Hand-over note after the visit to the national postal service, sorting technology department.

They are about to tender for a dual-rod guided pneumatic cylinder. It goes into the pick-and-place units of their parcel centres, where it moves a suction tool out and back without letting it turn. The framework covers 5,000 a year. Price carries half the points, so our works cost has to stay under €55.

**Duty**
- Stroke is 30 mm. A fitter must be able to shorten it by up to 5 mm at the retracted end, with ordinary spanners.
- Rated thrust outward is 491 N at 5 bar, of which a moving load takes up to 344 N.
- The tool weighs 2 kg and meets the end stops at up to 375 mm/s. Empty, they run at 600 mm/s.
- With air on and no load, the tool may turn by 0.1° either way at most, at both ends of the stroke.

**Surroundings**
- Filtered, dry, oil-free air up to 7 bar; proof pressure 10.5 bar.
- Halls and loading bays from -10 to 60 °C, with paper dust.

**Room**
- Retracted: 145 mm long, 90 wide, 34 high.
- Mass under 850 g, because the unit rides on an arm.

**Fixed by their machines**
- Mounting on the centreline, 40 mm apart, by M6 screws from above or M8 from below; or by M5 on either side, in a 40 x 13 rectangle.
- Tool on two M6 threads in front, 60 apart, or on M5 threads 60 apart in the top and bottom edges.
- 1/8 inch air fittings, from either side, since the units are handed.
- End-position switches from their stores, with a 6.2 mm rail, slid in along the top.

Their depots reseal cylinders themselves with ordinary hand tools, and the tender makes that a condition.

On our side: we are a machining shop for pneumatic parts. We can tap pipe threads only parallel, and we assemble by hand at the bench.

The designer's answer:

**What the duty asks for**

At 5 bar, 491 N needs 491 / 0.5 = 982 mm² of piston. At 7 bar the same area gives 687 N. The tool's 2 kg is 20 N across the rods. The hard cases are the landings at 375 mm/s and the 0.1° limit on turning.

**Two bores, because one is too tall**

A single piston of 982 mm² is 35.4 mm across, already more than the 34 mm of height, before any wall. Two 25 mm bores side by side give exactly the area, and their rods do the guiding as well. Two 20 mm bores would give only 314 N.

The bores stand 35 mm apart. That leaves about 10 mm of web, in which the 6.9 mm mounting holes keep 1.5 mm of wall each side and their M8 threads 1.3 mm. The body is 30 mm high and 80 wide. The 10 mm side walls take the ports and M5 threads. Above and below the bores the wall under pressure narrows to 2.0 mm, so proof pressure gives about 1.05 x 26 / (2 x 2.0) = 6.8 MPa.

Aluminium 6063-T6 brings the body to about 0.35 kg. In steel the same shape would weigh about 1 kg and break the mass limit alone.

**Keeping the tool from turning**

The plate turns when one rod rises in its bearing and the other drops. With play p the angle is p / 35, so 0.1° allows 0.06 mm.

- Wrapped bushes could leave about 0.11 mm in this housing, or 0.18°.
- Ball bushings would be tight enough, but they need hardened rods, and the cost aim rules out both.
- Oil-soaked sintered bronze bushes, 12 x 14 x 15, are cheap and need no oil in the air. Two go into each rod cover on a mandrel that sizes them to 12 H7. With the rod at 11.969 to 11.980, play is 0.02 to 0.05 mm and the turn at most 0.05 / 35 = 0.08°.

The rods are C45, ground and hard chromed. A 10 mm rod would carry the load too: the inward stop described below bends it with 1,280 x 8 / (2 x 98) = 52 MPa, and C45 yields above 300. But 12 mm leaves 1.9 mm of steel between an M6 thread and the flats at rod A's end, and a 2 mm shoulder for the piston.

**Covers that a depot can take out**

Crimped ends cannot be reopened. Bolted flanges need screws and threads at both ends of the body. A DIN 472 ring needs circlip pliers and one groove. At proof pressure a cover pushes with 491 x 1.05 = 515 N on about 52 mm² of groove shoulder, or 10 MPa. The front rings also take the outward landing, an estimated 1.1 kN each, or about 20 MPa; that is to be tested. The price is a wall of only 1.4 mm outside the groove, beyond the pressure.

Each cover carries a 22 x 1.5 O-ring that seals in the bore itself. The seats are 26 mm and the piston seals 25.8 when free, so seals pass the ring grooves untouched and enter the bore over a 30° lead-in. The rod cover also holds a rod seal with a wiper lip against dust. All seals are nitrile, which suits -10 to 60 °C.

**One drilling for two bores**

A 3.5 mm drilling crosses both bores and the web at each end, and opens into a port on each side. The user picks a side, and two flush plugs close the other. At 600 mm/s the air runs at 982 x 600 / 9.6 = 61 m/s there, far below sonic.

The piston seal must never cross a drilling in work, so the pistons' noses and heels are turned down where air enters. At assembly the seal does pass the forward drilling, so that one opens into a 26 mm undercut with ramps.

The ports are Rp 1/8, since we tap parallel. A relief behind 5.5 mm of full thread lets fittings go 8 mm deep.

**Stopping 2 kg at both ends**

Outward, a polyurethane bumper on each rod meets the rod cover. Inward, the plate lands on a pad in the head of an M6 bolt between the rods, which also sets the stroke. A stop behind the pistons would need a seal of its own and add length.

The bolt sits 8 mm above the rods' plane. At mid-height the ring grooves would leave 0.9 mm beside its thread; here they leave 2.6 mm, and a spanner reaches it from above. With a pad stiffness of 800 N/mm, still to be tested, landing at 7 bar squeezes it by 1.6 mm: 0.16 J of motion plus 529 N x 1.6 mm makes 1.0 J. The force is then about 1.3 kN, and more if the pad proves stiffer. But 1.6 / 2 is 80% of the pad's thickness, which polyurethane will not stand stroke after stroke. The model still has this pad. Before release the pad must be changed for a harder one, chosen by its measured stiffness and the squeeze it can stand; the force will rise, and the loads below with it. Three things follow:

- The offset loads the bush edges with up to 1,280 x 8 / 30 = 340 N, shared by two rods, if the bushes take it without help from the pistons.
- The end plate bends most if the whole force comes from the tool's screws, 60 mm apart: 1,280 x 60 / 4 = 19,200 N mm. On 28 x 10 mm that is 41 MPa, against about 95 MPa for 6061-T6 in fatigue. For the harder pad's force the sum must be done again, with the rod holes included.
- The pistons keep 2.6 mm to the head covers with the bolt right home, more than the pad's 2 mm thickness.

**Joining two rods without pinching them**

Two rods in two fixed holes would bind on any error in spacing or length. Rod A therefore stands with two flats in a slot across the plate, and its cap screw has 0.3 mm of room sideways. Rod B sits in a reamed hole and can settle 0.5 mm either way lengthwise, without standing proud of the plate, before an M8 set screw clamps its flat. Both bumpers then land together.

**Pistons and switches**

Both pistons are turned 6061-T6 on an 8 mm pilot and an M6 thread, with adhesive. The threads are blind, so air cannot pass along the rod. An acetal wear ring keeps metal off the bore. Piston B carries a ring magnet, which works switches in the groove on its side. The other groove keeps the section symmetrical. There are no cables in the cylinder; switch leads and hoses are the user's.

**Making 5,000 a year**

One extrusion die gives the body both bores and both switch grooves. Cross holes come before the bores are finished, so no burr stays in them; honing and 25 microns of hard anodising follow. The plate is milled from flat bar. Rods, covers, pistons and bolt are turned from bar. Bumpers and pads are small mouldings. Rings, bushes, seals, screws, plugs and magnet are bought.

**Assembly and resealing**

Head covers go in first, with their rings. The pistons, built up on their rods and greased, enter from the front, then the rod covers over a sleeve that guards the seals from the flats on the rods, and the front rings. Stop bolt, plate, cap screw and set screw follow, then plugs, leak test and label. A depot works back through the same order with pliers, hexagon keys and 10 mm spanners. The sleeve and fresh thread lock go into the seal kit.

**Check against the brief**

- Thrust: met, 491 N at 5 bar before friction; 344 N is 70% of it.
- Stroke: met, 30 mm, with 5 mm of adjustment and 0.8 mm in reserve.
- Turning: to be tested; 0.08° at both ends as long as air or the bumpers hold the rod covers on their rings. With air off, the covers' own play adds up to 0.07 mm and the plate can turn about 0.2°.
- 2 kg at 375 mm/s, 600 mm/s empty: not met inward, where the pad is squeezed too far; the rest to be tested, chiefly pad life, the stop bolt's head and the set screw's grip on rod B, which has to hold about 700 N at the outward stop. There is no air cushion.
- Room: met, 126 x 80 x 30.1 mm, and 131 long with the stroke shortened.
- Mass: met, about 0.72 kg, to be weighed.
- Proof pressure: stresses are low, 7 to 10 MPa where 6063-T6 yields at about 170; tightness to be tested.
- Temperature, dust, oil-free air: to be tested.
- Mounting and tool threads, air from either side: met, with 40 and 40 x 13 mm on the body, 60 mm on the plate and two ports on each side.
- Switches: the rail fits; switching to be tested. Only the groove on piston B's side works.
- Resealing by hand tools: met, with the sleeve from the seal kit.
- €55: not costed. The extruded body, sintered bushes, C45 rods and retaining rings serve it, but the works cost at 5,000 a year must be worked out before we tender.

Still open: the extended plate can droop by 0.025 + 64 x 0.05 / 30 = 0.13 mm from bush play; the buyer has to say whether the tool allows it. The set screw has only 0.7 diameters of thread; it should become an M8 x 8, which gives 0.9 and still lies below the plate's edge. Nothing stops a fitter from unscrewing the stop bolt altogether, so a retainer for it has to be designed before release.

design.py (build123d, millimetres) builds the pieces and their assembly, and ends with product, the parts list, where each made piece names the folder of its shop programs. Its other words: bodies: what moves as one, the first standing still; joins: how the copies of a body hold; joints: a tree, each at 0 in the pose drawn; after: joints that move first; holds_by: the pair that keeps a setting, or hand, or load; flexible: thin and springy; stops: copies that meet at the end of a range; order: each copy with the way it comes from, and how far; show: about six seconds of the product at work; stands: false if it is held, hung or bolted down; mounted: what a wall, door or bench holds; carries: the load of its use; yearly: how many are made in a year; spec: the ratings, loads, sizes and flows of such a product; drives: what moves each axis; tools: tool points with their payload; tolerances: datums, sizes and fits that matter, by piece.

FILE: design.py
"""Dual-rod guided pneumatic cylinder with slide bearings: 25 mm bore, 30 mm stroke, 5 mm stroke adjuster."""
import math

from build123d import *


# ---- Cylinder: x runs from the body's front face to its rear, and the plate extends toward -x
BORE = 25
STROKE = 30
ADJUST = 5  # the stop bolt shortens the stroke by up to this; it stands fully out
RETRACTED_GAP = 12  # between plate and body, with the stop bolt set to the full stroke
ROD_PITCH = 35
WORKING_BAR, HIGHEST_BAR, PROOF_BAR = 5, 7, 10.5
LEAD_IN = 0.4  # at seats and spigots
EDGE_BREAK = 0.2
RAMP_ANGLE = 30  # of every edge that a seal is pushed over
DRILL_ANGLE = 140
SINK = 0.25  # countersink beyond the diameter of a hole or thread, a side

# ---- Metric threads: diameter, pitch, tap drill
M5, M6, M8 = (5, 0.8, 4.2), (6, 1, 5), (8, 1.25, 6.8)
THREAD_RUN_OUT = 2  # pitches of drilled hole under a blind thread
M6_RELIEF_D, M6_RELIEF_W = 4.6, 1.6  # where a turned thread ends at a shoulder
M6_TIP = 0.7  # chamfer at the start of a male thread

# ---- Body
BODY_L, BODY_W, BODY_H = 102, 80, 30
AXIS_Z = BODY_H / 2
PROFILE_R = 0.4
SWITCH_PITCH, SWITCH_W, SWITCH_MOUTH, SWITCH_DEPTH, SWITCH_LIP = 64, 6.6, 5.6, 5.2, 1  # grooves for 6.2 mm rail switches
MOUNT_X, MOUNT_PITCH = 30, 40
MOUNT_D, MOUNT_CBORE_D, MOUNT_CBORE_DEPTH = 6.9, 11, 6.3  # for M6 cap screws, ISO 4762
MOUNT_CHAMFER = 0.5  # in the counterbore's floor
MOUNT_THREAD_DEPTH = 12  # M8 from below
SIDE_HOLE_PITCH = 13
M5_DEPTH = 7.5
FRONT_PORT_X, REAR_PORT_X = 46, BODY_L - 9
PORT = (9.728, 0.907, 8.8)
PORT_THREAD_DEPTH, PORT_DEPTH = 5.5, 8.4  # full thread up to a free run-out, for which ISO 7-1 asks 4.5
PORT_RELIEF_D, PORT_RELIEF_W = 9.9, 2.5  # that run-out: a fitting's thread can go in 8 deep
PASSAGE_D = 3.5  # cross drilling through both bores and the web
PASSAGE_OFFSET = 2  # ahead of its port's middle, clear of the piston seal and the head cover
UNDERCUT_D, UNDERCUT_W = 26, 4  # round the forward drillings, so that the piston seal goes in past them untouched
SEAT_D, SEAT_DEPTH = 26, 4.9  # both ends of each bore; the seals pass it untouched, and the cover has 0.3 of end play
ANODISE_ROOM = 0.04  # on a diameter, of which 25 microns of hard anodising take back 0.025
HONED_D = BORE + ANODISE_ROOM
RING_EDGE, RING_GROOVE_D, RING_GROOVE_W = 1.8 + LEAD_IN, 27.2 + ANODISE_ROOM, 1.4  # DIN 472 groove for a 26 bore, 27.2 H12 x 1.3 H13 once anodised
STOP_Z = 23
STOP_THREAD_DEPTH = 16

# ---- End plate
PLATE_W, PLATE_H, PLATE_T = 78, 28, 12
PLATE_CHAMFER = 0.3  # round the face and along the slot
SLOT_W, SLOT_DEPTH = 10, 2
TOOL_PITCH = 60  # M5 in the top edge
CAP_HOLE_D, CAP_CBORE_D, CAP_CBORE_DEPTH = 6.6, 11, 6.5  # for an M6 cap screw, ISO 4762

# ---- Piston rods
ROD_D = 12
ROD_PLAY = 0.04  # before 0.01 of hard chrome a side, which brings the rod to 12 f7
ROD_CHAMFER = 0.5
FLATS_AF, FLATS_L = SLOT_W - 0.15, SLOT_DEPTH + 0.5  # rod A
ROD_THREAD_DEPTH = 12.5  # rod A
ROD_B_RECESS = 0.5  # its end lies below the plate's face
SET_FLAT_DEPTH, SET_FLAT_L = 0.5, 9  # rod B can settle 0.6 either way before it is clamped
PILOT_D, PILOT_L, PILOT_PLAY, TAIL_L = 8, 4.5, 0.03, 15  # the tail that carries the piston

# ---- Covers
FLANGE_D, FLANGE_L = SEAT_D - 0.1, 1.2  # the cone behind it stops on the bore's lead-in, which opens to the same size
ORING_ID, ORING_CORD = 22, 1.5  # it seals in the bore itself
ORING_GROOVE_Z, ORING_GROOVE_D, ORING_GROOVE_W = 2.6, 22.7, 2.1
HEAD_COVER_D, HEAD_COVER_L = BORE - 0.06, 5.7
RECESS_D, RECESS_DEPTH = 19, 3.5  # with the stop bolt right home the piston's heel stays 2.6 off its floor, more than the pad is thick
ROD_COVER_END_X = 40
BARREL_D = BORE - 0.02
WAIST_D, WAIST_FROM, WAIST_TO, WAIST_RAMP = 23, 10, 30, 2
BARREL_LEAD_IN = 0.8
WIPER_MOUTH_D, WIPER_MOUTH_L = 14, 1.2
ROD_SEAL_D, ROD_SEAL_GROOVE_W = 17, 4
ROD_HOLE_D = ROD_D + 0.5  # between seal and bushes
BUSH_RECESS = 0.2  # keeps the bumper off the inner bush
BUSH_SEAT_LEAD_IN, BUSH_LEAD_ANGLE = 1, 20  # for pressing the bushes in

# ---- Pistons, measured from the rod's shoulder
PISTON_D, PISTON_L = BORE - 0.3, 21
NOSE_D, NOSE_L = 22, 6.7  # lets the air in at the forward port
HEEL_D = RECESS_D - 2  # lets the air in at the rear port
PISTON_LAND = 1.1
PISTON_SEAL_ID, PISTON_SEAL_GROOVE_W = 19, 2.6
WEAR_RING_ID, WEAR_GROOVE_W = 22, 4.1
PISTON_PILOT_DEPTH, PISTON_THREAD_DEPTH = PILOT_L + 0.5, TAIL_L + 1.6
HOLDER_T = 2.5
MAGNET_D, MAGNET_ID, MAGNET_T = 22, 14, 4  # bonded to the piston; the holder stands 0.2 off it, so that it is never squeezed
SPIGOT_D = MAGNET_ID - 0.2
BUMPER_D, BUMPER_ID, BUMPER_T = 20, 11.6, 2  # stretched onto the rod

# ---- Stroke adjuster
HEX_AF, BOLT_HEAD_H = 10, 4
BOLT_L = 18.5
PAD_D, PAD_T, PAD_R = 9, 2, 0.5  # polyurethane, 95 Shore A
PAD_SOCKET_D, PAD_SOCKET_DEPTH = 5, 2.5
PAD_STEM_D, PAD_STEM_L = PAD_SOCKET_D + 0.4, PAD_SOCKET_DEPTH - 0.1
PAD_GROOVE_D, PAD_GROOVE_W = 6, 1.2  # at the socket's floor
PAD_BARB_D, PAD_BARB_L, PAD_TIP_D = 5.8, 1, 4.6  # catches in that groove

# ---- Label
LABEL_L, LABEL_W, LABEL_T, LABEL_R = 16, 26, 0.1, 0.5
LABEL_X = 10

# ---- Bought parts
RING_T, RING_LUG, RING_B, RING_HOLE, RING_GAP = 1.2, 4.7, 2.8, 2, 5.3  # DIN 472
NUT_H, NUT_TURN = 5.2, -10  # ISO 4032, and the angle at which it is tight
CAP_L, CAP_HEAD_D, CAP_HEAD_H, CAP_KEY, CAP_SOCKET = 14, 10, 6, 5, 3.3  # ISO 4762
SET_L, SET_KEY, SET_SOCKET = 6, 4, 2.3  # ISO 4026; it lies sunk in the plate, with 0.7 diameters of thread engaged
SCREW_TIP = 0.6
PLUG_L, PLUG_KEY, PLUG_SOCKET = 5, 5, 3  # length and socket
PLUG_GAUGE, PLUG_TURNS = 1.5, 2  # a flush plug: its gauge plane lies this far under its outer end; turns past hand-tight
BUSH_D, BUSH_L, BUSH_CHAMFER = 14, 15, 0.3  # thin-walled sintered bushes, sold s7 outside for an H7 seat; two in each rod cover
PISTON_SEAL_W, ROD_SEAL_W, SEAL_SQUEEZE = 2.25, 3.6, 0.2
WEAR_RING_W, WEAR_RING_D, WEAR_RING_GAP = 4, BORE - 0.06, 1.5

# ---- Worked out
ROD_A_Y, ROD_B_Y = -ROD_PITCH / 2, ROD_PITCH / 2
MOUNT_XS = (MOUNT_X, MOUNT_X + MOUNT_PITCH)
FRONT_PASSAGE_X, REAR_PASSAGE_X = FRONT_PORT_X - PASSAGE_OFFSET, REAR_PORT_X - PASSAGE_OFFSET
PLUG_RECESS = SINK + PLUG_TURNS * PORT[1] - PLUG_GAUGE
COVER_X = RING_EDGE + RING_T  # the air presses each cover out against its ring
ROD_COVER_L = ROD_COVER_END_X - COVER_X
BUSH_SEAT_DEPTH = 2 * BUSH_L + BUSH_RECESS
BUSH_LEAD_SLOPE = math.tan(math.radians(BUSH_LEAD_ANGLE))
PLATE_X = -(RETRACTED_GAP + ADJUST)  # its back face
SHOULDER_X = ROD_COVER_END_X + BUMPER_T + STROKE - ADJUST
ROD_A_L = SHOULDER_X - PLATE_X + SLOT_DEPTH
ROD_B_L = SHOULDER_X - PLATE_X + PLATE_T - ROD_B_RECESS
SET_FLAT_Z = -ROD_B_L - ROD_B_RECESS + PLATE_T / 2
SEAL_GROOVE_Z = NOSE_L + PISTON_LAND
WEAR_GROOVE_Z = SEAL_GROOVE_Z + PISTON_SEAL_GROOVE_W + PISTON_LAND
HEEL_Z = WEAR_GROOVE_Z + WEAR_GROOVE_W + PISTON_LAND
BOLT_X = PLATE_X + PAD_T + BOLT_HEAD_H  # the underside of its head
SETTING_RESERVE = RETRACTED_GAP - PAD_T - BOLT_HEAD_H - NUT_H  # the bolt goes this far past the full stroke before its head meets the nut
PISTON_AREA = 2 * math.pi * BORE**2 / 4

ON_BASE = (Align.CENTER, Align.CENTER, Align.MIN)
HANGING = (Align.CENTER, Align.CENTER, Align.MAX)


def drilled_depth(thread, depth):
    """The full-diameter depth of the tap drill under a blind thread."""
    return depth + THREAD_RUN_OUT * thread[1]


def drill_point(d):
    return d / 2 / math.tan(math.radians(DRILL_ANGLE / 2))


def ramp(large_d, small_d):
    """The length of a seal's ramp between two diameters."""
    return (large_d - small_d) / 2 / math.tan(math.radians(RAMP_ANGLE))


def hole(*steps, point=False):
    """The room of a stepped hole that runs down from z = 0, with a countersunk mouth; steps are (diameter, depth)."""
    r = steps[0][0] / 2
    outline, above = [(0, 0), (r + SINK, 0)], SINK
    for d, depth in steps:
        outline += [(d / 2, -above), (d / 2, -depth)]
        above = depth
    outline.append((0, -above - point * drill_point(steps[-1][0])))
    with BuildPart(mode=Mode.PRIVATE) as room:
        with BuildSketch(Plane.XZ):
            Polygon(*outline, align=None)
        revolve(axis=Axis.Z)
    return room.part


def tapped_hole(thread, depth):
    return hole((thread[0], depth), (thread[2], drilled_depth(thread, depth)), point=True)


def groove(z, width, inner_d, outer_d):
    """The room of a ring groove about the z axis, from z upward."""
    with BuildPart(mode=Mode.PRIVATE) as room:
        with BuildSketch(Plane.XY.offset(z)):
            Circle(outer_d / 2)
            Circle(inner_d / 2, mode=Mode.SUBTRACT)
        extrude(amount=width)
    return room.part


def rim(builder, z, d):
    """The round edge of that diameter at that height."""
    return [e for e in builder.edges().filter_by(GeomType.CIRCLE) if abs(e.arc_center.Z - z) < 1e-4 and abs(2 * e.radius - d) < 1e-4]


def body_section():
    """The outside of the extrusion, with both switch grooves."""
    under_lip = BODY_H - SWITCH_LIP - (SWITCH_W - SWITCH_MOUTH) / 2
    wall = [(SWITCH_MOUTH / 2, BODY_H), (SWITCH_MOUTH / 2, BODY_H - SWITCH_LIP), (SWITCH_W / 2, under_lip), (SWITCH_W / 2, BODY_H - SWITCH_DEPTH)]
    half = [(BODY_W / 2, 0), (BODY_W / 2, BODY_H)]
    half += [(SWITCH_PITCH / 2 + y, z) for y, z in wall] + [(SWITCH_PITCH / 2 - y, z) for y, z in reversed(wall)]
    with BuildSketch(Plane.YZ, mode=Mode.PRIVATE) as section:
        Polygon(*half, *[(-y, z) for y, z in reversed(half)], align=None)
        fillet(section.vertices(), PROFILE_R)
    return section.sketch


def make_body():
    with BuildPart() as seat:
        with BuildSketch(Plane.XZ):
            Polygon((0, 0), (SEAT_D / 2 + LEAD_IN, 0), (SEAT_D / 2, -LEAD_IN), (SEAT_D / 2, -SEAT_DEPTH), (0, -SEAT_DEPTH), align=None)
        revolve(axis=Axis.Z)
        with Locations((0, 0, -RING_EDGE)):
            Cylinder(RING_GROOVE_D / 2, RING_GROOVE_W, align=HANGING)
        with Locations((0, 0, -SEAT_DEPTH)):
            Cone(BORE / 2, FLANGE_D / 2, ramp(FLANGE_D, BORE), align=HANGING)
    with BuildPart() as undercut:
        with BuildSketch(Plane.XZ):
            half, run = UNDERCUT_W / 2, ramp(UNDERCUT_D, BORE)
            Polygon((0, -half - run), (BORE / 2, -half - run), (UNDERCUT_D / 2, -half), (UNDERCUT_D / 2, half), (BORE / 2, half + run), (0, half + run), align=None)
        revolve(axis=Axis.Z)
    front = Plane((0, 0, AXIS_Z), x_dir=(0, 1, 0), z_dir=(-1, 0, 0))
    rear = Plane((BODY_L, 0, AXIS_Z), x_dir=(0, 1, 0), z_dir=(1, 0, 0))
    sides = [Plane((0, side * BODY_W / 2, AXIS_Z), x_dir=(1, 0, 0), z_dir=(0, side, 0)) for side in (-1, 1)]
    with BuildPart() as body:
        extrude(body_section(), amount=BODY_L, dir=(1, 0, 0))
        with Locations(front), GridLocations(ROD_PITCH, 0, 2, 1):
            Hole(HONED_D / 2)
        # cover seats with their ring grooves and the seals' lead-in, and the undercuts at the forward drillings
        with Locations(front, rear), GridLocations(ROD_PITCH, 0, 2, 1):
            add(seat.part, mode=Mode.SUBTRACT)
        with Locations(front.offset(-FRONT_PASSAGE_X)), GridLocations(ROD_PITCH, 0, 2, 1):
            add(undercut.part, mode=Mode.SUBTRACT)
        # the stop bolt's thread
        with Locations(Plane((0, 0, STOP_Z), z_dir=front.z_dir)):
            add(tapped_hole(M6, STOP_THREAD_DEPTH), mode=Mode.SUBTRACT)
        # mounting holes: counterbored from above, tapped from below
        with Locations(*[(x, 0, BODY_H) for x in MOUNT_XS]):
            add(hole((MOUNT_CBORE_D, MOUNT_CBORE_DEPTH), (MOUNT_D, BODY_H)), mode=Mode.SUBTRACT)
            with Locations((0, 0, -MOUNT_CBORE_DEPTH)):
                Cone(MOUNT_D / 2, MOUNT_D / 2 + MOUNT_CHAMFER, MOUNT_CHAMFER, align=HANGING, mode=Mode.SUBTRACT)
        with Locations(*[Plane((x, 0, 0), z_dir=(0, 0, -1)) for x in MOUNT_XS]):
            add(hole((M8[0], MOUNT_THREAD_DEPTH)), mode=Mode.SUBTRACT)
        # both sides: mounting threads, ports, and cross drillings that meet in the web
        with Locations(*sides):
            with Locations((MOUNT_X + MOUNT_PITCH / 2, 0)), GridLocations(MOUNT_PITCH, SIDE_HOLE_PITCH, 2, 2):
                add(tapped_hole(M5, M5_DEPTH), mode=Mode.SUBTRACT)
            with Locations((FRONT_PORT_X, 0), (REAR_PORT_X, 0)):
                add(hole((PORT[0], PORT_THREAD_DEPTH), (PORT_RELIEF_D, PORT_THREAD_DEPTH + PORT_RELIEF_W), (PORT[2], PORT_DEPTH)), mode=Mode.SUBTRACT)
        with BuildSketch(sides[0]):
            with Locations((FRONT_PASSAGE_X, 0), (REAR_PASSAGE_X, 0)):
                Circle(PASSAGE_D / 2)
        extrude(amount=-BODY_W, mode=Mode.SUBTRACT)
    return body.part


def make_end_plate():
    """Its origin is the middle of the back face."""
    back = Plane.YZ
    face = Plane((-PLATE_T, 0, 0), x_dir=(0, 1, 0), z_dir=(-1, 0, 0))
    top, bottom = (Plane((-PLATE_T / 2, 0, side * PLATE_H / 2), x_dir=(0, 1, 0), z_dir=(0, 0, side)) for side in (1, -1))
    with BuildPart() as plate:
        with BuildSketch(back):
            Rectangle(PLATE_W, PLATE_H)
        extrude(amount=-PLATE_T)
        chamfer(plate.edges().group_by(Axis.X)[0], PLATE_CHAMFER)
        # the slot holds rod A by its flats
        with BuildSketch(back):
            Rectangle(PLATE_W, SLOT_W)
        extrude(amount=-SLOT_DEPTH, mode=Mode.SUBTRACT)
        chamfer(plate.edges().filter_by(Axis.Y).group_by(Axis.X)[-1].sort_by(Axis.Z)[1:3], PLATE_CHAMFER)
        # rod B's reamed seat, rod A's cap screw, and the tooling threads
        with Locations(back, face), Locations((ROD_B_Y, 0)):
            add(hole((ROD_D, PLATE_T)), mode=Mode.SUBTRACT)
        with Locations(face):
            with Locations((ROD_A_Y, 0)):
                add(hole((CAP_CBORE_D, CAP_CBORE_DEPTH), (CAP_HOLE_D, PLATE_T)), mode=Mode.SUBTRACT)
            with GridLocations(TOOL_PITCH, 0, 2, 1):
                add(hole((M6[0], PLATE_T)), mode=Mode.SUBTRACT)
        with Locations(top, bottom), GridLocations(TOOL_PITCH, 0, 2, 1):
            add(tapped_hole(M5, M5_DEPTH), mode=Mode.SUBTRACT)
        # the set screw over rod B
        with Locations(top), Locations((ROD_B_Y, 0)):
            add(hole((M8[0], PLATE_H / 2)), mode=Mode.SUBTRACT)
    return plate.part


def rod_blank(length):
    """A ground rod that runs down from its shoulder at z = 0, with the piston's pilot and M6 thread above."""
    with BuildPart(mode=Mode.PRIVATE) as rod:
        Cylinder((ROD_D - ROD_PLAY) / 2, length, align=HANGING)
        Cylinder((PILOT_D - PILOT_PLAY) / 2, PILOT_L, align=ON_BASE)
        Cylinder(M6[0] / 2, TAIL_L, align=ON_BASE)
        chamfer(rim(rod, -length, ROD_D - ROD_PLAY), ROD_CHAMFER)
        chamfer(rim(rod, PILOT_L, PILOT_D - PILOT_PLAY), LEAD_IN)
        chamfer(rim(rod, TAIL_L, M6[0]), M6_TIP)
        add(groove(PILOT_L, M6_RELIEF_W, M6_RELIEF_D, PILOT_D), mode=Mode.SUBTRACT)
    return rod.part


def make_piston_rod_a():
    end = Plane((0, 0, -ROD_A_L), x_dir=(1, 0, 0), z_dir=(0, 0, -1))
    with BuildPart() as rod:
        add(rod_blank(ROD_A_L))
        with BuildSketch(end):
            with GridLocations(0, FLATS_AF + ROD_D, 1, 2):
                Rectangle(ROD_D, ROD_D)
        extrude(amount=-FLATS_L, mode=Mode.SUBTRACT)
        with Locations(end):
            add(tapped_hole(M6, ROD_THREAD_DEPTH), mode=Mode.SUBTRACT)
    return rod.part


def make_piston_rod_b():
    with BuildPart() as rod:
        add(rod_blank(ROD_B_L))
        with Locations((0, ROD_D - SET_FLAT_DEPTH, SET_FLAT_Z)):
            Box(ROD_D, ROD_D, SET_FLAT_L, mode=Mode.SUBTRACT)
    return rod.part


def cover_blank(d, length):
    """What both covers share: flange, stop cone, and a spigot with the O-ring's groove; z = 0 is the outer face."""
    with BuildPart(mode=Mode.PRIVATE) as cover:
        with BuildSketch(Plane.XZ):
            Polygon((0, 0), (FLANGE_D / 2, 0), (FLANGE_D / 2, FLANGE_L), (d / 2, FLANGE_L + ramp(FLANGE_D, d)), (d / 2, length), (0, length), align=None)
        revolve(axis=Axis.Z)
        add(groove(ORING_GROOVE_Z, ORING_GROOVE_W, ORING_GROOVE_D, SEAT_D), mode=Mode.SUBTRACT)
        chamfer(rim(cover, 0, FLANGE_D), EDGE_BREAK)
    return cover.part


def make_rod_cover():
    """The housing of the rod's slide bearing, and the bore's front closure."""
    with BuildPart() as cover:
        add(cover_blank(BARREL_D, ROD_COVER_L))
        with BuildSketch(Plane.XZ):  # the waist leaves a land at each end of the barrel
            Polygon((BARREL_D / 2, WAIST_FROM), (BARREL_D / 2, WAIST_TO), (WAIST_D / 2, WAIST_TO - WAIST_RAMP), (WAIST_D / 2, WAIST_FROM + WAIST_RAMP), align=None)
        revolve(axis=Axis.Z, mode=Mode.SUBTRACT)
        Hole(ROD_HOLE_D / 2)
        with Locations((0, 0, ROD_COVER_L)):  # the bushes' seat
            Cylinder(BUSH_D / 2, BUSH_SEAT_DEPTH, align=HANGING, mode=Mode.SUBTRACT)
            Cone(BUSH_D / 2, BUSH_D / 2 + BUSH_SEAT_LEAD_IN * BUSH_LEAD_SLOPE, BUSH_SEAT_LEAD_IN, align=HANGING, mode=Mode.SUBTRACT)
        Cylinder(WIPER_MOUTH_D / 2, WIPER_MOUTH_L, align=ON_BASE, mode=Mode.SUBTRACT)
        with Locations((0, 0, WIPER_MOUTH_L)):
            Cylinder(ROD_SEAL_D / 2, ROD_SEAL_GROOVE_W, align=ON_BASE, mode=Mode.SUBTRACT)
        chamfer(rim(cover, ROD_COVER_L, BARREL_D), BARREL_LEAD_IN)
        chamfer(rim(cover, 0, WIPER_MOUTH_D), LEAD_IN)
    return cover.part


def make_head_cover():
    with BuildPart() as cover:
        add(cover_blank(HEAD_COVER_D, HEAD_COVER_L))
        with Locations((0, 0, HEAD_COVER_L)):
            Cylinder(RECESS_D / 2, RECESS_DEPTH, align=HANGING, mode=Mode.SUBTRACT)
        chamfer(rim(cover, HEAD_COVER_L, HEAD_COVER_D), LEAD_IN)
    return cover.part


def piston(nose_d, nose_z):
    """A piston whose nose begins nose_z behind the rod's shoulder. Its thread is blind, so no air passes along the rod."""
    with BuildPart(mode=Mode.PRIVATE) as part:
        for d, start, end in ((nose_d, nose_z, NOSE_L), (PISTON_D, NOSE_L, HEEL_Z), (HEEL_D, HEEL_Z, PISTON_L)):
            with BuildSketch(Plane.XY.offset(start)):
                Circle(d / 2)
            extrude(amount=end - start)
        chamfer(rim(part, nose_z, nose_d) + rim(part, NOSE_L, PISTON_D) + rim(part, HEEL_Z, PISTON_D) + rim(part, PISTON_L, HEEL_D), LEAD_IN)
        add(groove(SEAL_GROOVE_Z, PISTON_SEAL_GROOVE_W, PISTON_SEAL_ID, BORE), mode=Mode.SUBTRACT)
        add(groove(WEAR_GROOVE_Z, WEAR_GROOVE_W, WEAR_RING_ID, BORE), mode=Mode.SUBTRACT)
        steps = (PILOT_D, PISTON_PILOT_DEPTH), (M6[0], PISTON_THREAD_DEPTH), (M6[2], drilled_depth(M6, PISTON_THREAD_DEPTH))
        with Locations(Plane((0, 0, nose_z), z_dir=(0, 0, -1))):
            add(hole(*[(d, depth - nose_z) for d, depth in steps], point=True), mode=Mode.SUBTRACT)
    return part.part


def make_piston_a():
    return piston(NOSE_D, 0)


def make_piston_b():
    """Its nose is the magnet's spigot."""
    return piston(SPIGOT_D, HOLDER_T)


def make_magnet_holder():
    with BuildPart() as holder:
        Cylinder(NOSE_D / 2, HOLDER_T, align=ON_BASE)
        Hole(PILOT_D / 2)
        chamfer(holder.edges().filter_by(GeomType.CIRCLE), SINK)
    return holder.part


def make_bumper():
    with BuildPart() as bumper:
        with BuildSketch():
            Circle(BUMPER_D / 2)
            Circle(BUMPER_ID / 2, mode=Mode.SUBTRACT)
        extrude(amount=BUMPER_T)
    return bumper.part


def hexagon(height):
    """An M6 hexagon standing on z = 0, its corners turned off at 30 degrees."""
    corner = HEX_AF / 2 / math.cos(math.radians(30))
    drop = (corner - HEX_AF / 2) * math.tan(math.radians(30))
    with BuildPart(mode=Mode.PRIVATE) as part:
        with BuildSketch():
            RegularPolygon(corner, 6)
        extrude(amount=height)
        with BuildSketch(Plane.XZ):
            Polygon((HEX_AF / 2, 0), (corner, 0), (corner, drop), align=None)
            Polygon((HEX_AF / 2, height), (corner, height - drop), (corner, height), align=None)
        revolve(axis=Axis.Z, mode=Mode.SUBTRACT)
    return part.part


def make_stop_bolt():
    """z = 0 is the underside of the head; the shank points to -z."""
    with BuildPart() as bolt:
        add(hexagon(BOLT_HEAD_H))
        Cylinder(M6[0] / 2, BOLT_L, align=HANGING)
        chamfer(rim(bolt, -BOLT_L, M6[0]), M6_TIP)
        add(groove(-M6_RELIEF_W, M6_RELIEF_W, M6_RELIEF_D, HEX_AF), mode=Mode.SUBTRACT)
        with Locations((0, 0, BOLT_HEAD_H)):
            add(hole((PAD_SOCKET_D, PAD_SOCKET_DEPTH)), mode=Mode.SUBTRACT)
        with Locations((0, 0, BOLT_HEAD_H - PAD_SOCKET_DEPTH)):
            Cylinder(PAD_GROOVE_D / 2, PAD_GROOVE_W, align=ON_BASE, mode=Mode.SUBTRACT)
    return bolt.part


def make_stop_pad():
    """z = 0 lies on the bolt's head; the barbed stem points to -z."""
    with BuildPart() as pad:
        Cylinder(PAD_D / 2, PAD_T, align=ON_BASE)
        Cylinder(PAD_STEM_D / 2, PAD_STEM_L - PAD_BARB_L, align=HANGING)
        with Locations((0, 0, -PAD_STEM_L)):
            Cone(PAD_TIP_D / 2, PAD_BARB_D / 2, PAD_BARB_L, align=ON_BASE)
        fillet(rim(pad, PAD_T, PAD_D), PAD_R)
    return pad.part


def make_label():
    with BuildPart() as label:
        with BuildSketch():
            RectangleRounded(LABEL_L, LABEL_W, LABEL_R)
        extrude(amount=LABEL_T)
    return label.part


def make_lock_nut():
    with BuildPart() as nut:
        add(hexagon(NUT_H))
        Hole(M6[0] / 2)
    return nut.part


def make_cap_screw():
    with BuildPart() as screw:
        Cylinder(CAP_HEAD_D / 2, CAP_HEAD_H, align=ON_BASE)
        Cylinder(M6[0] / 2, CAP_L, align=HANGING)
        chamfer(rim(screw, CAP_HEAD_H, CAP_HEAD_D) + rim(screw, -CAP_L, M6[0]), SCREW_TIP)
        with BuildSketch(Plane.XY.offset(CAP_HEAD_H)):
            RegularPolygon(CAP_KEY / 2, 6, major_radius=False)
        extrude(amount=-CAP_SOCKET, mode=Mode.SUBTRACT)
    return screw.part


def make_set_screw():
    with BuildPart() as screw:
        Cylinder(M8[0] / 2, SET_L, align=HANGING)
        chamfer(screw.edges().filter_by(GeomType.CIRCLE), SCREW_TIP)
        with BuildSketch():
            RegularPolygon(SET_KEY / 2, 6, major_radius=False)
        extrude(amount=-SET_SOCKET, mode=Mode.SUBTRACT)
    return screw.part


def make_port_plug():
    with BuildPart() as plug:
        Cone((PORT[0] - (PLUG_L - PLUG_GAUGE) / 16) / 2, (PORT[0] + PLUG_GAUGE / 16) / 2, PLUG_L, align=HANGING)  # R 1/8 tapers 1:16
        chamfer(plug.edges().group_by(Axis.Z)[0], SCREW_TIP)
        chamfer(plug.edges().group_by(Axis.Z)[-1], EDGE_BREAK)
        with BuildSketch():
            RegularPolygon(PLUG_KEY / 2, 6, major_radius=False)
        extrude(amount=-PLUG_SOCKET, mode=Mode.SUBTRACT)
    return plug.part


def make_retaining_ring():
    """DIN 472, as sprung into its groove; the gap is at -y."""
    outer = RING_GROOVE_D / 2
    reach, across = outer - RING_LUG + RING_HOLE, RING_GAP / 2 + RING_HOLE
    turn = math.asin(across / reach)
    with BuildPart() as ring:
        with BuildSketch() as flat:
            Circle(outer + RING_B)
            with Locations((0, -0.2 * RING_B)):
                Circle(outer - 0.8 * RING_B, mode=Mode.SUBTRACT)  # the ring thins toward its lugs
            with Locations(Location((0, 0, 0), (0, 0, math.degrees(turn)))):
                with Locations((-RING_GAP / 4, -outer)):
                    Rectangle(2 * RING_HOLE + RING_GAP / 2, 2 * RING_LUG)
            mirror(about=Plane.YZ)
            Circle(outer, mode=Mode.INTERSECT)
            Rectangle(RING_GAP, 2 * outer, align=(Align.CENTER, Align.MAX), mode=Mode.SUBTRACT)
            fillet(flat.vertices(), 0.2 * RING_B)
            with Locations(*[(side * across, -reach * math.cos(turn)) for side in (-1, 1)]):
                Circle(RING_HOLE / 2, mode=Mode.SUBTRACT)
        extrude(amount=RING_T)
    return ring.part


def make_rod_bush():
    """An oil-soaked bush of sintered bronze, as pressed in."""
    with BuildPart() as bush:
        Cylinder(BUSH_D / 2, BUSH_L, align=ON_BASE)
        Hole(ROD_D / 2)
        chamfer(bush.edges().filter_by(GeomType.CIRCLE), BUSH_CHAMFER)
    return bush.part


def make_o_ring():
    with BuildPart() as ring:
        Torus((ORING_ID + ORING_CORD) / 2, ORING_CORD / 2)
    return ring.part


def make_piston_seal():
    """A double-acting seal with a waisted section, at its free height; z = 0 is its middle."""
    height = (BORE - PISTON_SEAL_ID) / 2 + 2 * SEAL_SQUEEZE
    with BuildPart() as seal:
        with BuildSketch(Plane.XZ):
            with Locations(((BORE + PISTON_SEAL_ID) / 4, 0)):
                RectangleRounded(height, PISTON_SEAL_W, 0.4 * PISTON_SEAL_W)
                with GridLocations(0, PISTON_SEAL_W, 1, 2):
                    Circle(PISTON_SEAL_W / 5, mode=Mode.SUBTRACT)
        revolve(axis=Axis.Z)
    return seal.part


def make_rod_seal():
    """A U-cup with its lips toward the pressure, +z, and a wiper lip outward; the heel lies at z = 0."""
    r, w, h = ROD_D / 2, (ROD_SEAL_D - ROD_D) / 2, ROD_SEAL_W
    with BuildPart() as seal:
        with BuildSketch(Plane.XZ):
            Polygon((r - SEAL_SQUEEZE / 2, -WIPER_MOUTH_L), (r + 0.2 * w, -WIPER_MOUTH_L), (r + 0.35 * w, 0), (r + w, 0), (r + w, 0.5 * h),  # wiper and heel
                    (r + w + SEAL_SQUEEZE, 0.85 * h), (r + 0.9 * w, h), (r + 0.7 * w, h), (r + 0.5 * w, 0.5 * h),  # outer lip
                    (r + 0.3 * w, h), (r + 0.1 * w, h), (r - SEAL_SQUEEZE, 0.85 * h), (r + 0.06 * w, 0.4 * h), (r + 0.06 * w, 0), align=None)  # inner lip
        revolve(axis=Axis.Z)
    return seal.part


def make_wear_ring():
    with BuildPart() as ring:
        with BuildSketch():
            Circle(WEAR_RING_D / 2)
            Circle(WEAR_RING_ID / 2, mode=Mode.SUBTRACT)
            Rectangle(WEAR_RING_GAP, BORE, align=(Align.CENTER, Align.MIN), mode=Mode.SUBTRACT)
        extrude(amount=WEAR_RING_W)
    return ring.part


def make_magnet():
    with BuildPart() as magnet:
        Cylinder(MAGNET_D / 2, MAGNET_T, align=ON_BASE)
        Hole(MAGNET_ID / 2)
        fillet(magnet.edges().filter_by(GeomType.CIRCLE), LEAD_IN)
    return magnet.part

# Turns that lay a piece's z axis along the cylinder, with its y axis up, or out of the near side
REARWARD, FORWARD, OUTWARD = (90, 90, 0), (90, -90, 0), (90, 0, 0)
BORES = (ROD_A_Y, ROD_B_Y)
ORING_X = COVER_X + ORING_GROOVE_Z + ORING_GROOVE_W / 2
BUSH_X = ROD_COVER_END_X - BUSH_SEAT_DEPTH

if __name__ == "__main__":
    rod_cover, head_cover, retaining_ring, o_ring = make_rod_cover(), make_head_cover(), make_retaining_ring(), make_o_ring()
    rod_seal, piston_seal, wear_ring, bumper, port_plug = make_rod_seal(), make_piston_seal(), make_wear_ring(), make_bumper(), make_port_plug()
    rod_bush = make_rod_bush()
    assembly = Compound(children=[
        Location() * make_body(),  # Body-1
        *[Location((COVER_X, y, AXIS_Z), REARWARD) * rod_cover for y in BORES],  # Rod cover
        *[Location((x, y, AXIS_Z), REARWARD) * rod_bush for y in BORES for x in (BUSH_X, BUSH_X + BUSH_L)],  # Rod bush
        *[Location((BODY_L - COVER_X, y, AXIS_Z), FORWARD) * head_cover for y in BORES],  # Head cover
        *[Location((x, y, AXIS_Z), REARWARD) * retaining_ring for x in (RING_EDGE, BODY_L - COVER_X) for y in BORES],  # Retaining ring
        *[Location((x, y, AXIS_Z), REARWARD) * o_ring for x in (ORING_X, BODY_L - ORING_X) for y in BORES],  # Cover O-ring
        *[Location((COVER_X + WIPER_MOUTH_L, y, AXIS_Z), REARWARD) * rod_seal for y in BORES],  # Rod seal
        *[Location((x, PLUG_RECESS - BODY_W / 2, AXIS_Z), OUTWARD) * port_plug for x in (FRONT_PORT_X, REAR_PORT_X)],  # Port plug
        Location((LABEL_X, 0, BODY_H)) * make_label(),  # Label-1
        Location((SHOULDER_X, ROD_A_Y, AXIS_Z), REARWARD) * make_piston_rod_a(),  # Piston rod A-1
        Location((SHOULDER_X, ROD_B_Y, AXIS_Z), REARWARD) * make_piston_rod_b(),  # Piston rod B-1
        Location((SHOULDER_X, ROD_A_Y, AXIS_Z), REARWARD) * make_piston_a(),  # Piston A-1
        Location((SHOULDER_X, ROD_B_Y, AXIS_Z), REARWARD) * make_piston_b(),  # Piston B-1
        Location((SHOULDER_X, ROD_B_Y, AXIS_Z), REARWARD) * make_magnet_holder(),  # Magnet holder-1
        Location((SHOULDER_X + NOSE_L - MAGNET_T, ROD_B_Y, AXIS_Z), REARWARD) * make_magnet(),  # Magnet-1
        *[Location((SHOULDER_X, y, AXIS_Z), FORWARD) * bumper for y in BORES],  # Bumper
        *[Location((SHOULDER_X + SEAL_GROOVE_Z + PISTON_SEAL_GROOVE_W / 2, y, AXIS_Z), REARWARD) * piston_seal for y in BORES],  # Piston seal
        *[Location((SHOULDER_X + WEAR_GROOVE_Z + (WEAR_GROOVE_W - WEAR_RING_W) / 2, y, AXIS_Z), REARWARD) * wear_ring for y in BORES],  # Wear ring
        Location((PLATE_X, 0, AXIS_Z)) * make_end_plate(),  # End plate-1
        Location((PLATE_X - PLATE_T + CAP_CBORE_DEPTH, ROD_A_Y, AXIS_Z), FORWARD) * make_cap_screw(),  # Rod cap screw, thread lock-1
        Location((PLATE_X - PLATE_T / 2, ROD_B_Y, AXIS_Z + ROD_D / 2 - SET_FLAT_DEPTH + SET_L)) * make_set_screw(),  # Rod set screw, thread lock-1
        Location((BOLT_X, 0, STOP_Z), FORWARD) * make_stop_bolt(),  # Stop bolt-1
        Location((BOLT_X - BOLT_HEAD_H, 0, STOP_Z), FORWARD) * make_stop_pad(),  # Stop pad-1
        Location((0, 0, STOP_Z), FORWARD) * Rot(0, 0, NUT_TURN) * make_lock_nut(),  # Lock nut-1
    ])

FROM_FRONT, FROM_REAR, FROM_ABOVE = [-1, 0, 0], [1, 0, 0], [0, 0, 1]
CAP_SCREW, SET_SCREW = "Rod cap screw, thread lock", "Rod set screw, thread lock"
HOME = ADJUST + SETTING_RESERVE
ADJUST_TURN, HOME_TURN = 360 * ADJUST / M6[1], 360 * HOME / M6[1]
THRUST, PEAK_THRUST = PISTON_AREA * WORKING_BAR / 10, PISTON_AREA * HIGHEST_BAR / 10
PAYLOAD_KG = 2
LOAD_RATIO = 0.7  # of the thrust, for a load in motion
PORT_MOUTH_Y, PASSAGE_BORE = BODY_W / 2 - 2, 3


def thread_entry(male, thread, start, end):
    return {"male": male, "d": thread[0], "pitch": thread[1], "from": start, "to": end}


def put(copy, way, travel):
    return {"put": [copy], "from": way, "travel": travel}


def fit(at, size, **more):
    return {"at": at, "size": size, **more}


def face_limit(at, place):
    return {"at": at, "place": place}


def seat_limits(y, end, inward):
    """A cover's seat and its ring groove, in the body's end at x = end."""
    def at(depth, d):
        return [end + inward * depth, y, AXIS_Z + d / 2]

    flank_d = (SEAT_D + RING_GROOVE_D) / 2
    return [fit(at(SEAT_DEPTH - FLANGE_L / 2, SEAT_D), "H9"), fit(at(RING_EDGE + RING_GROOVE_W / 2, RING_GROOVE_D), "H11"),
            face_limit(at(RING_EDGE, flank_d), 0.03), face_limit(at(RING_EDGE + RING_GROOVE_W, flank_d), 0.03)]


COVER_LIMITS = [fit([FLANGE_D / 2, 0, FLANGE_L / 2], "h9"), fit([ORING_GROOVE_D / 2, 0, ORING_GROOVE_Z + ORING_GROOVE_W / 2], "h9", ra=1.6)]
PISTON_LIMITS = [fit([PILOT_D / 2, 0, PILOT_L], "H8"), fit([PISTON_D / 2, 0, WEAR_GROOVE_Z - PISTON_LAND / 2], "h9"),
                 fit([PISTON_SEAL_ID / 2, 0, SEAL_GROOVE_Z + PISTON_SEAL_GROOVE_W / 2], "h9", ra=1.6),
                 fit([WEAR_RING_ID / 2, 0, WEAR_GROOVE_Z + WEAR_GROOVE_W / 2], "h8", position=0.03)]
ROD_LIMITS = [fit([(ROD_D - ROD_PLAY) / 2, 0, -ROD_A_L / 2], "h6", ra=0.2), fit([(PILOT_D - PILOT_PLAY) / 2, 0, PILOT_L / 2], "h7", position=0.03)]
TAIL_THREAD = thread_entry(True, M6, [0, 0, PILOT_L + M6_RELIEF_W], [0, 0, TAIL_L])
PISTON_THREAD = thread_entry(False, M6, [0, 0, PISTON_PILOT_DEPTH], [0, 0, PISTON_THREAD_DEPTH])

product = {
    "name": "Dual-rod guided pneumatic cylinder, 25 mm bore, 30 mm stroke",
    "yearly": 5000,
    "pieces": {
        "Body": {"folder": "body", "material": "aluminium 6063-T6", "finish": "anodised aluminium",
                 "threads": [thread_entry(False, M6, [0, 0, STOP_Z], [STOP_THREAD_DEPTH, 0, STOP_Z])]},
        "End plate": {"folder": "end_plate", "material": "aluminium 6061-T6", "finish": "anodised aluminium"},
        "Piston rod A": {"folder": "piston_rod_a", "material": "steel C45", "finish": "chrome", "threads": [TAIL_THREAD]},
        "Piston rod B": {"folder": "piston_rod_b", "material": "steel C45", "finish": "chrome", "threads": [TAIL_THREAD]},
        "Rod cover": {"folder": "rod_cover", "material": "aluminium 6061-T6", "finish": "aluminium"},
        "Head cover": {"folder": "head_cover", "material": "free-cutting steel 11SMnPb30", "finish": "nickel"},
        "Piston A": {"folder": "piston_a", "material": "aluminium 6061-T6", "finish": "aluminium", "threads": [PISTON_THREAD]},
        "Piston B": {"folder": "piston_b", "material": "aluminium 6061-T6", "finish": "aluminium", "threads": [PISTON_THREAD]},
        "Magnet holder": {"folder": "magnet_holder", "material": "aluminium 6061-T6", "finish": "aluminium"},
        "Bumper": {"folder": "bumper", "material": "TPU", "finish": "#c9c08a plastic"},
        "Stop bolt": {"folder": "stop_bolt", "material": "free-cutting steel 11SMnPb30", "finish": "nickel",
                      "threads": [thread_entry(True, M6, [0, 0, -M6_RELIEF_W], [0, 0, -BOLT_L])]},
        "Stop pad": {"folder": "stop_pad", "material": "TPU", "finish": "#c9c08a plastic"},
        "Label": {"folder": "label", "material": "PET", "finish": "#86a094 plastic"},
        "Lock nut": {"bought": "ISO4032 M6", "material": "cold-heading steel C10C", "finish": "nickel"},
        CAP_SCREW: {"bought": "ISO4762 M6x14", "material": "alloy steel 42CrMo4", "finish": "nickel"},
        SET_SCREW: {"bought": "ISO4026 M8x6", "material": "alloy steel 42CrMo4", "finish": "nickel"},
        "Rod bush": {"bought": "sintered bronze bush 12 x 14 x 15", "material": "sintered bronze SINT-A50, oil-soaked", "finish": "bronze, brass-coloured", "grams": 4},
        "Port plug": {"bought": "short flush taper plug R1/8 x 5, steel, hexagon socket 5, coated with sealant", "material": "mild steel S235", "finish": "nickel", "grams": 2.3,
                      "threads": [{**thread_entry(True, PORT, [0, 0, 0], [0, 0, -PLUG_L]), "taper": "1:16"}]},
        "Retaining ring": {"bought": "bore circlip DIN 472 26 x 1.2, groove 27.2 x 1.3", "material": "spring steel", "finish": "blackened spring steel", "grams": 1.6, "flexible": True},
        "Cover O-ring": {"bought": "ORING 22x1.5", "material": "rubber NBR", "finish": "black rubber"},
        "Piston seal": {"bought": "double-acting pneumatic piston seal 25 x 19 x 2.25, NBR 80 Shore A, 16 bar", "material": "rubber NBR", "finish": "black rubber", "grams": 0.5},
        "Rod seal": {"bought": "pneumatic rod lip seal with wiper 12 x 17 x 3.6, NBR 80 Shore A, 16 bar", "material": "rubber NBR", "finish": "black rubber", "grams": 0.5},
        "Wear ring": {"bought": "split piston guide ring 25 x 22 x 4, acetal", "material": "acetal (POM)", "finish": "white plastic", "grams": 0.6, "flexible": True},
        "Magnet": {"bought": "ring magnet 22 x 14 x 4, magnetised along, neodymium", "material": "neodymium magnet", "finish": "nickel", "grams": 6.7},
    },
    "bodies": {
        "body": ["Body-1"],
        "slide": ["End plate-1", "Piston rod A-1", "Piston rod B-1", "Piston A-1", "Piston B-1", "Magnet holder-1", "Magnet-1", "Bumper-1", "Bumper-2",
                  "Piston seal-1", "Piston seal-2", "Wear ring-1", "Wear ring-2", f"{CAP_SCREW}-1", f"{SET_SCREW}-1"],
        "stop bolt": ["Stop bolt-1", "Stop pad-1"],
        "nut": ["Lock nut-1"],
    },
    "joins": [
        ["Stop pad-1", "Stop bolt-1", "press"],  # tight all round, and its barb catches in the socket's groove as well
        ["Bumper-1", "Piston rod A-1", "press"],  # stretched on by hand
        ["Bumper-2", "Piston rod B-1", "press"],
        ["Piston A-1", "Piston rod A-1", "glue"],  # anaerobic adhesive on thread and pilot
        ["Piston B-1", "Piston rod B-1", "glue"],
        ["Magnet-1", "Piston B-1", "glue"],  # epoxy on spigot and face
        ["Label-1", "Body-1", "glue"],
        # Both bushes of a cover go in on one stepped mandrel, which sizes their bores last, in line and to 12 H7
        *[[f"Rod bush-{n}", f"Rod cover-{cover}", "press"] for n, cover in ((1, 1), (2, 1), (3, 2), (4, 2))],
        *[[f"Retaining ring-{n}", "Body-1", "snap"] for n in (1, 2, 3, 4)],
    ],
    "joints": [
        # At 0 the plate lies on the pad of the unscrewed bolt. Five turns in give the 30 mm stroke; the bolt is home after 5.8, at the stroke's upper limit
        {"name": "stroke", "type": "slide", "on": "body", "moves": "slide", "at": [0, 0, AXIS_Z], "axis": [-1, 0, 0], "range": [-HOME, STROKE - ADJUST],
         "after": {"lock nut": HOME_TURN, "stroke adjuster": HOME_TURN}},
        # 0 is the end of the bolt's rated range: no stop ends it there, and with the plate extended the bolt unscrews altogether
        {"name": "stroke adjuster", "type": "screw", "on": "body", "moves": "stop bolt", "at": [0, 0, STOP_Z], "axis": [1, 0, 0], "pitch": M6[1], "range": [0, HOME_TURN],
         "after": {"lock nut": HOME_TURN}, "holds_by": ["Lock nut-1", "Body-1"]},
        {"name": "lock nut", "type": "screw", "on": "stop bolt", "moves": "nut", "at": [0, 0, STOP_Z], "axis": [-1, 0, 0], "pitch": M6[1], "range": [0, HOME_TURN]},
    ],
    "stops": [
        {"joint": "stroke", "at": STROKE - ADJUST, "between": ["Bumper-1", "Rod cover-1"]},
        {"joint": "stroke", "at": -HOME, "between": ["End plate-1", "Stop pad-1"]},
        {"joint": "lock nut", "at": 0, "between": ["Lock nut-1", "Body-1"]},
        {"joint": "lock nut", "at": HOME_TURN, "between": ["Lock nut-1", "Stop bolt-1"]},
    ],
    # Supply: filtered air at 0.5 to 7 bar, from a 5/2 valve outside. The rear port extends, the forward port retracts; the near pair is plugged.
    # There is no electric part and no cable: piston B's magnet works switches that the user slides into the groove on its side.
    # Both pistons drive. The forces are those of extending at 5 and 7 bar, without friction; retracting gives 378 and 529 N, and the speed is without load
    "drives": [{"joint": "stroke", "by": ["Body-1", "Piston A-1"], "rated": round(THRUST), "peak": round(PEAK_THRUST), "speed": 600, "brake": False}],
    "tools": [{"on": "End plate-1", "at": [PLATE_X - PLATE_T, 0, AXIS_Z], "payload_kg": PAYLOAD_KG}],
    # Bores, rods and all seals are greased with lithium soap grease as they go in
    "order": [
        {"put": ["Body-1"]},
        {"group": "head cover A", "steps": [{"put": ["Head cover-1"]}, put("Cover O-ring-3", FROM_FRONT, 10)]},
        {"group": "head cover B", "steps": [{"put": ["Head cover-2"]}, put("Cover O-ring-4", FROM_FRONT, 10)]},
        put("@head cover A", FROM_REAR, 15),
        put("@head cover B", FROM_REAR, 15),
        {"put": ["Retaining ring-3", "Retaining ring-4"], "from": FROM_REAR, "travel": 10},
        {"group": "piston A", "steps": [
            {"put": ["Piston rod A-1"]}, put("Bumper-1", FROM_REAR, 25), put("Piston A-1", FROM_REAR, 25),
            put("Piston seal-1", FROM_REAR, 25), put("Wear ring-1", FROM_REAR, 20)]},
        {"group": "piston B", "steps": [
            {"put": ["Piston rod B-1"]}, put("Bumper-2", FROM_REAR, 25), put("Magnet holder-1", FROM_REAR, 25),
            {"group": "magnet piston", "steps": [{"put": ["Piston B-1"]}, put("Magnet-1", FROM_FRONT, 10)]}, put("@magnet piston", FROM_REAR, 25),
            put("Piston seal-2", FROM_REAR, 25), put("Wear ring-2", FROM_REAR, 20)]},
        put("@piston A", FROM_FRONT, 100),
        put("@piston B", FROM_FRONT, 100),
        {"group": "rod cover A", "steps": [
            {"put": ["Rod cover-1"]}, put("Rod bush-1", FROM_REAR, 35), put("Rod bush-2", FROM_REAR, 20),
            put("Rod seal-1", FROM_FRONT, 10), put("Cover O-ring-1", FROM_REAR, 40)]},
        {"group": "rod cover B", "steps": [
            {"put": ["Rod cover-2"]}, put("Rod bush-3", FROM_REAR, 35), put("Rod bush-4", FROM_REAR, 20),
            put("Rod seal-2", FROM_FRONT, 10), put("Cover O-ring-2", FROM_REAR, 40)]},
        put("@rod cover A", FROM_FRONT, 80),  # over a sleeve that keeps the seal's lips off the rod's flats
        put("@rod cover B", FROM_FRONT, 80),
        {"put": ["Retaining ring-1", "Retaining ring-2"], "from": FROM_FRONT, "travel": 40},
        {"group": "stroke adjuster", "steps": [{"put": ["Stop bolt-1"]}, put("Stop pad-1", FROM_FRONT, 10), put("Lock nut-1", FROM_REAR, 20)]},
        put("@stroke adjuster", FROM_FRONT, 40),
        put("End plate-1", FROM_FRONT, 20),
        put(f"{CAP_SCREW}-1", FROM_FRONT, 25),
        put(f"{SET_SCREW}-1", FROM_ABOVE, 15),
        {"put": ["Port plug-1", "Port plug-2"], "from": [0, -1, 0], "travel": 12},
        put("Label-1", FROM_ABOVE, 10),
    ],
    "show": [
        {"move": {"stroke": STROKE - ADJUST}, "seconds": 0.7},
        {"move": {"stroke": 0}, "seconds": 0.7},
        {"move": {"stroke": STROKE - ADJUST}, "seconds": 0.7},
        {"move": {"lock nut": ADJUST_TURN}, "seconds": 0.8},
        {"move": {"stroke adjuster": ADJUST_TURN}, "seconds": 0.8},
        {"move": {"stroke": -ADJUST}, "seconds": 0.8},
        {"move": {"stroke": STROKE - ADJUST}, "seconds": 0.8},
        {"move": {"stroke": -ADJUST}, "seconds": 0.8},
    ],
    # These hold before anodising and plating, and leave room for both: the bores finish at 25 H8 and about Ra 0.4, the ring grooves to DIN 472, the rods at 12 f7.
    # At their limits the rod covers have 0.02 to 0.07 of play, each circlip 0.05 of room or more, and the O-rings 15 to 27% of squeeze
    "tolerances": {
        "Body": {"general": "ISO 2768-mK", "datums": [[BODY_L / 2, ROD_A_Y, 0], [0, 0, AXIS_Z / 2], [MOUNT_X / 2, -BODY_W / 2, AXIS_Z]], "features": [
            *[fit([x, y, AXIS_Z + HONED_D / 2], "JS7", position=0.05, ra=0.2) for y in BORES for x in MOUNT_XS],
            *[feature for y in BORES for end, inward in ((0, 1), (BODY_L, -1)) for feature in seat_limits(y, end, inward)]]},
        "End plate": {"general": "ISO 2768-mK", "features": [
            fit([-PLATE_T / 2, ROD_B_Y, -ROD_D / 2], "H7", position=0.05),
            *[face_limit([-SLOT_DEPTH / 2, 0, side * SLOT_W / 2], 0.03) for side in (-1, 1)]]},
        "Rod cover": {"general": "ISO 2768-fH", "datums": [[BARREL_D / 2, 0, WAIST_TO + WAIST_RAMP]], "features": [
            *[fit([BARREL_D / 2, 0, z], "h7") for z in (WAIST_FROM - WAIST_RAMP, WAIST_TO + WAIST_RAMP)],
            fit([BUSH_D / 2, 0, ROD_COVER_L / 2], "H7", position=0.02, ra=1.6),
            fit([ROD_SEAL_D / 2, 0, WIPER_MOUTH_L + ROD_SEAL_GROOVE_W / 2], "H9", ra=1.6), *COVER_LIMITS]},
        "Head cover": {"general": "ISO 2768-fH", "features": [fit([HEAD_COVER_D / 2, 0, ORING_GROOVE_Z + ORING_GROOVE_W + EDGE_BREAK], "h8"), *COVER_LIMITS]},
        "Piston A": {"general": "ISO 2768-fH", "features": PISTON_LIMITS},
        "Piston B": {"general": "ISO 2768-fH", "features": [*PISTON_LIMITS, fit([SPIGOT_D / 2, 0, NOSE_L - MAGNET_T / 2], "h10")]},
        "Magnet holder": {"general": "ISO 2768-fH", "features": [fit([PILOT_D / 2, 0, HOLDER_T / 2], "H9")]},
        "Piston rod A": {"general": "ISO 2768-mK", "features": [*ROD_LIMITS, *[face_limit([0, side * FLATS_AF / 2, FLATS_L / 2 - ROD_A_L], 0.03) for side in (-1, 1)]]},
        "Piston rod B": {"general": "ISO 2768-mK", "features": ROD_LIMITS},
    },
    "carries": [{"on": ["End plate-1"], "newtons": round(9.81 * PAYLOAD_KG)}],
    "stands": False,
    "mounted": ["Body-1"],
    "spec": {
        "size": [BODY_L - PLATE_X + PLATE_T, BODY_W, BODY_H],
        "grams": 720,  # an estimate for this stroke
        "celsius": [-10, 60],
        "mates": [["Body-1", "G1/8"], ["Body-1", "M8"], ["Body-1", "M5"], ["End plate-1", "M6"], ["End plate-1", "M5"]],
        "work": [{"drive": "stroke", "by": "fluid", "out": "stroke", "travel": STROKE, "newtons": round(LOAD_RATIO * THRUST), "rated": round(THRUST)}],
        "loads": [{"in": "Body-1", "bar": PROOF_BAR}, {"on": "End plate-1", "newtons": round(PEAK_THRUST), "way": [1, 0, 0], "at": [PLATE_X - PLATE_T, 0, AXIS_Z]}],
        # The air has no outlet of its own: each path ends in a closed chamber of the farther bore, and exhausts the way it came
        "flows": [
            {"of": "air", "bar": HIGHEST_BAR, "in": [REAR_PORT_X, PORT_MOUTH_Y, AXIS_Z], "out": [REAR_PASSAGE_X, ROD_A_Y, AXIS_Z], "bore": PASSAGE_BORE},
            {"of": "air", "bar": HIGHEST_BAR, "in": [FRONT_PORT_X, PORT_MOUTH_Y, AXIS_Z], "out": [FRONT_PASSAGE_X, ROD_A_Y, AXIS_Z + (BORE + ROD_D) / 4], "bore": PASSAGE_BORE},
        ],
    },
}
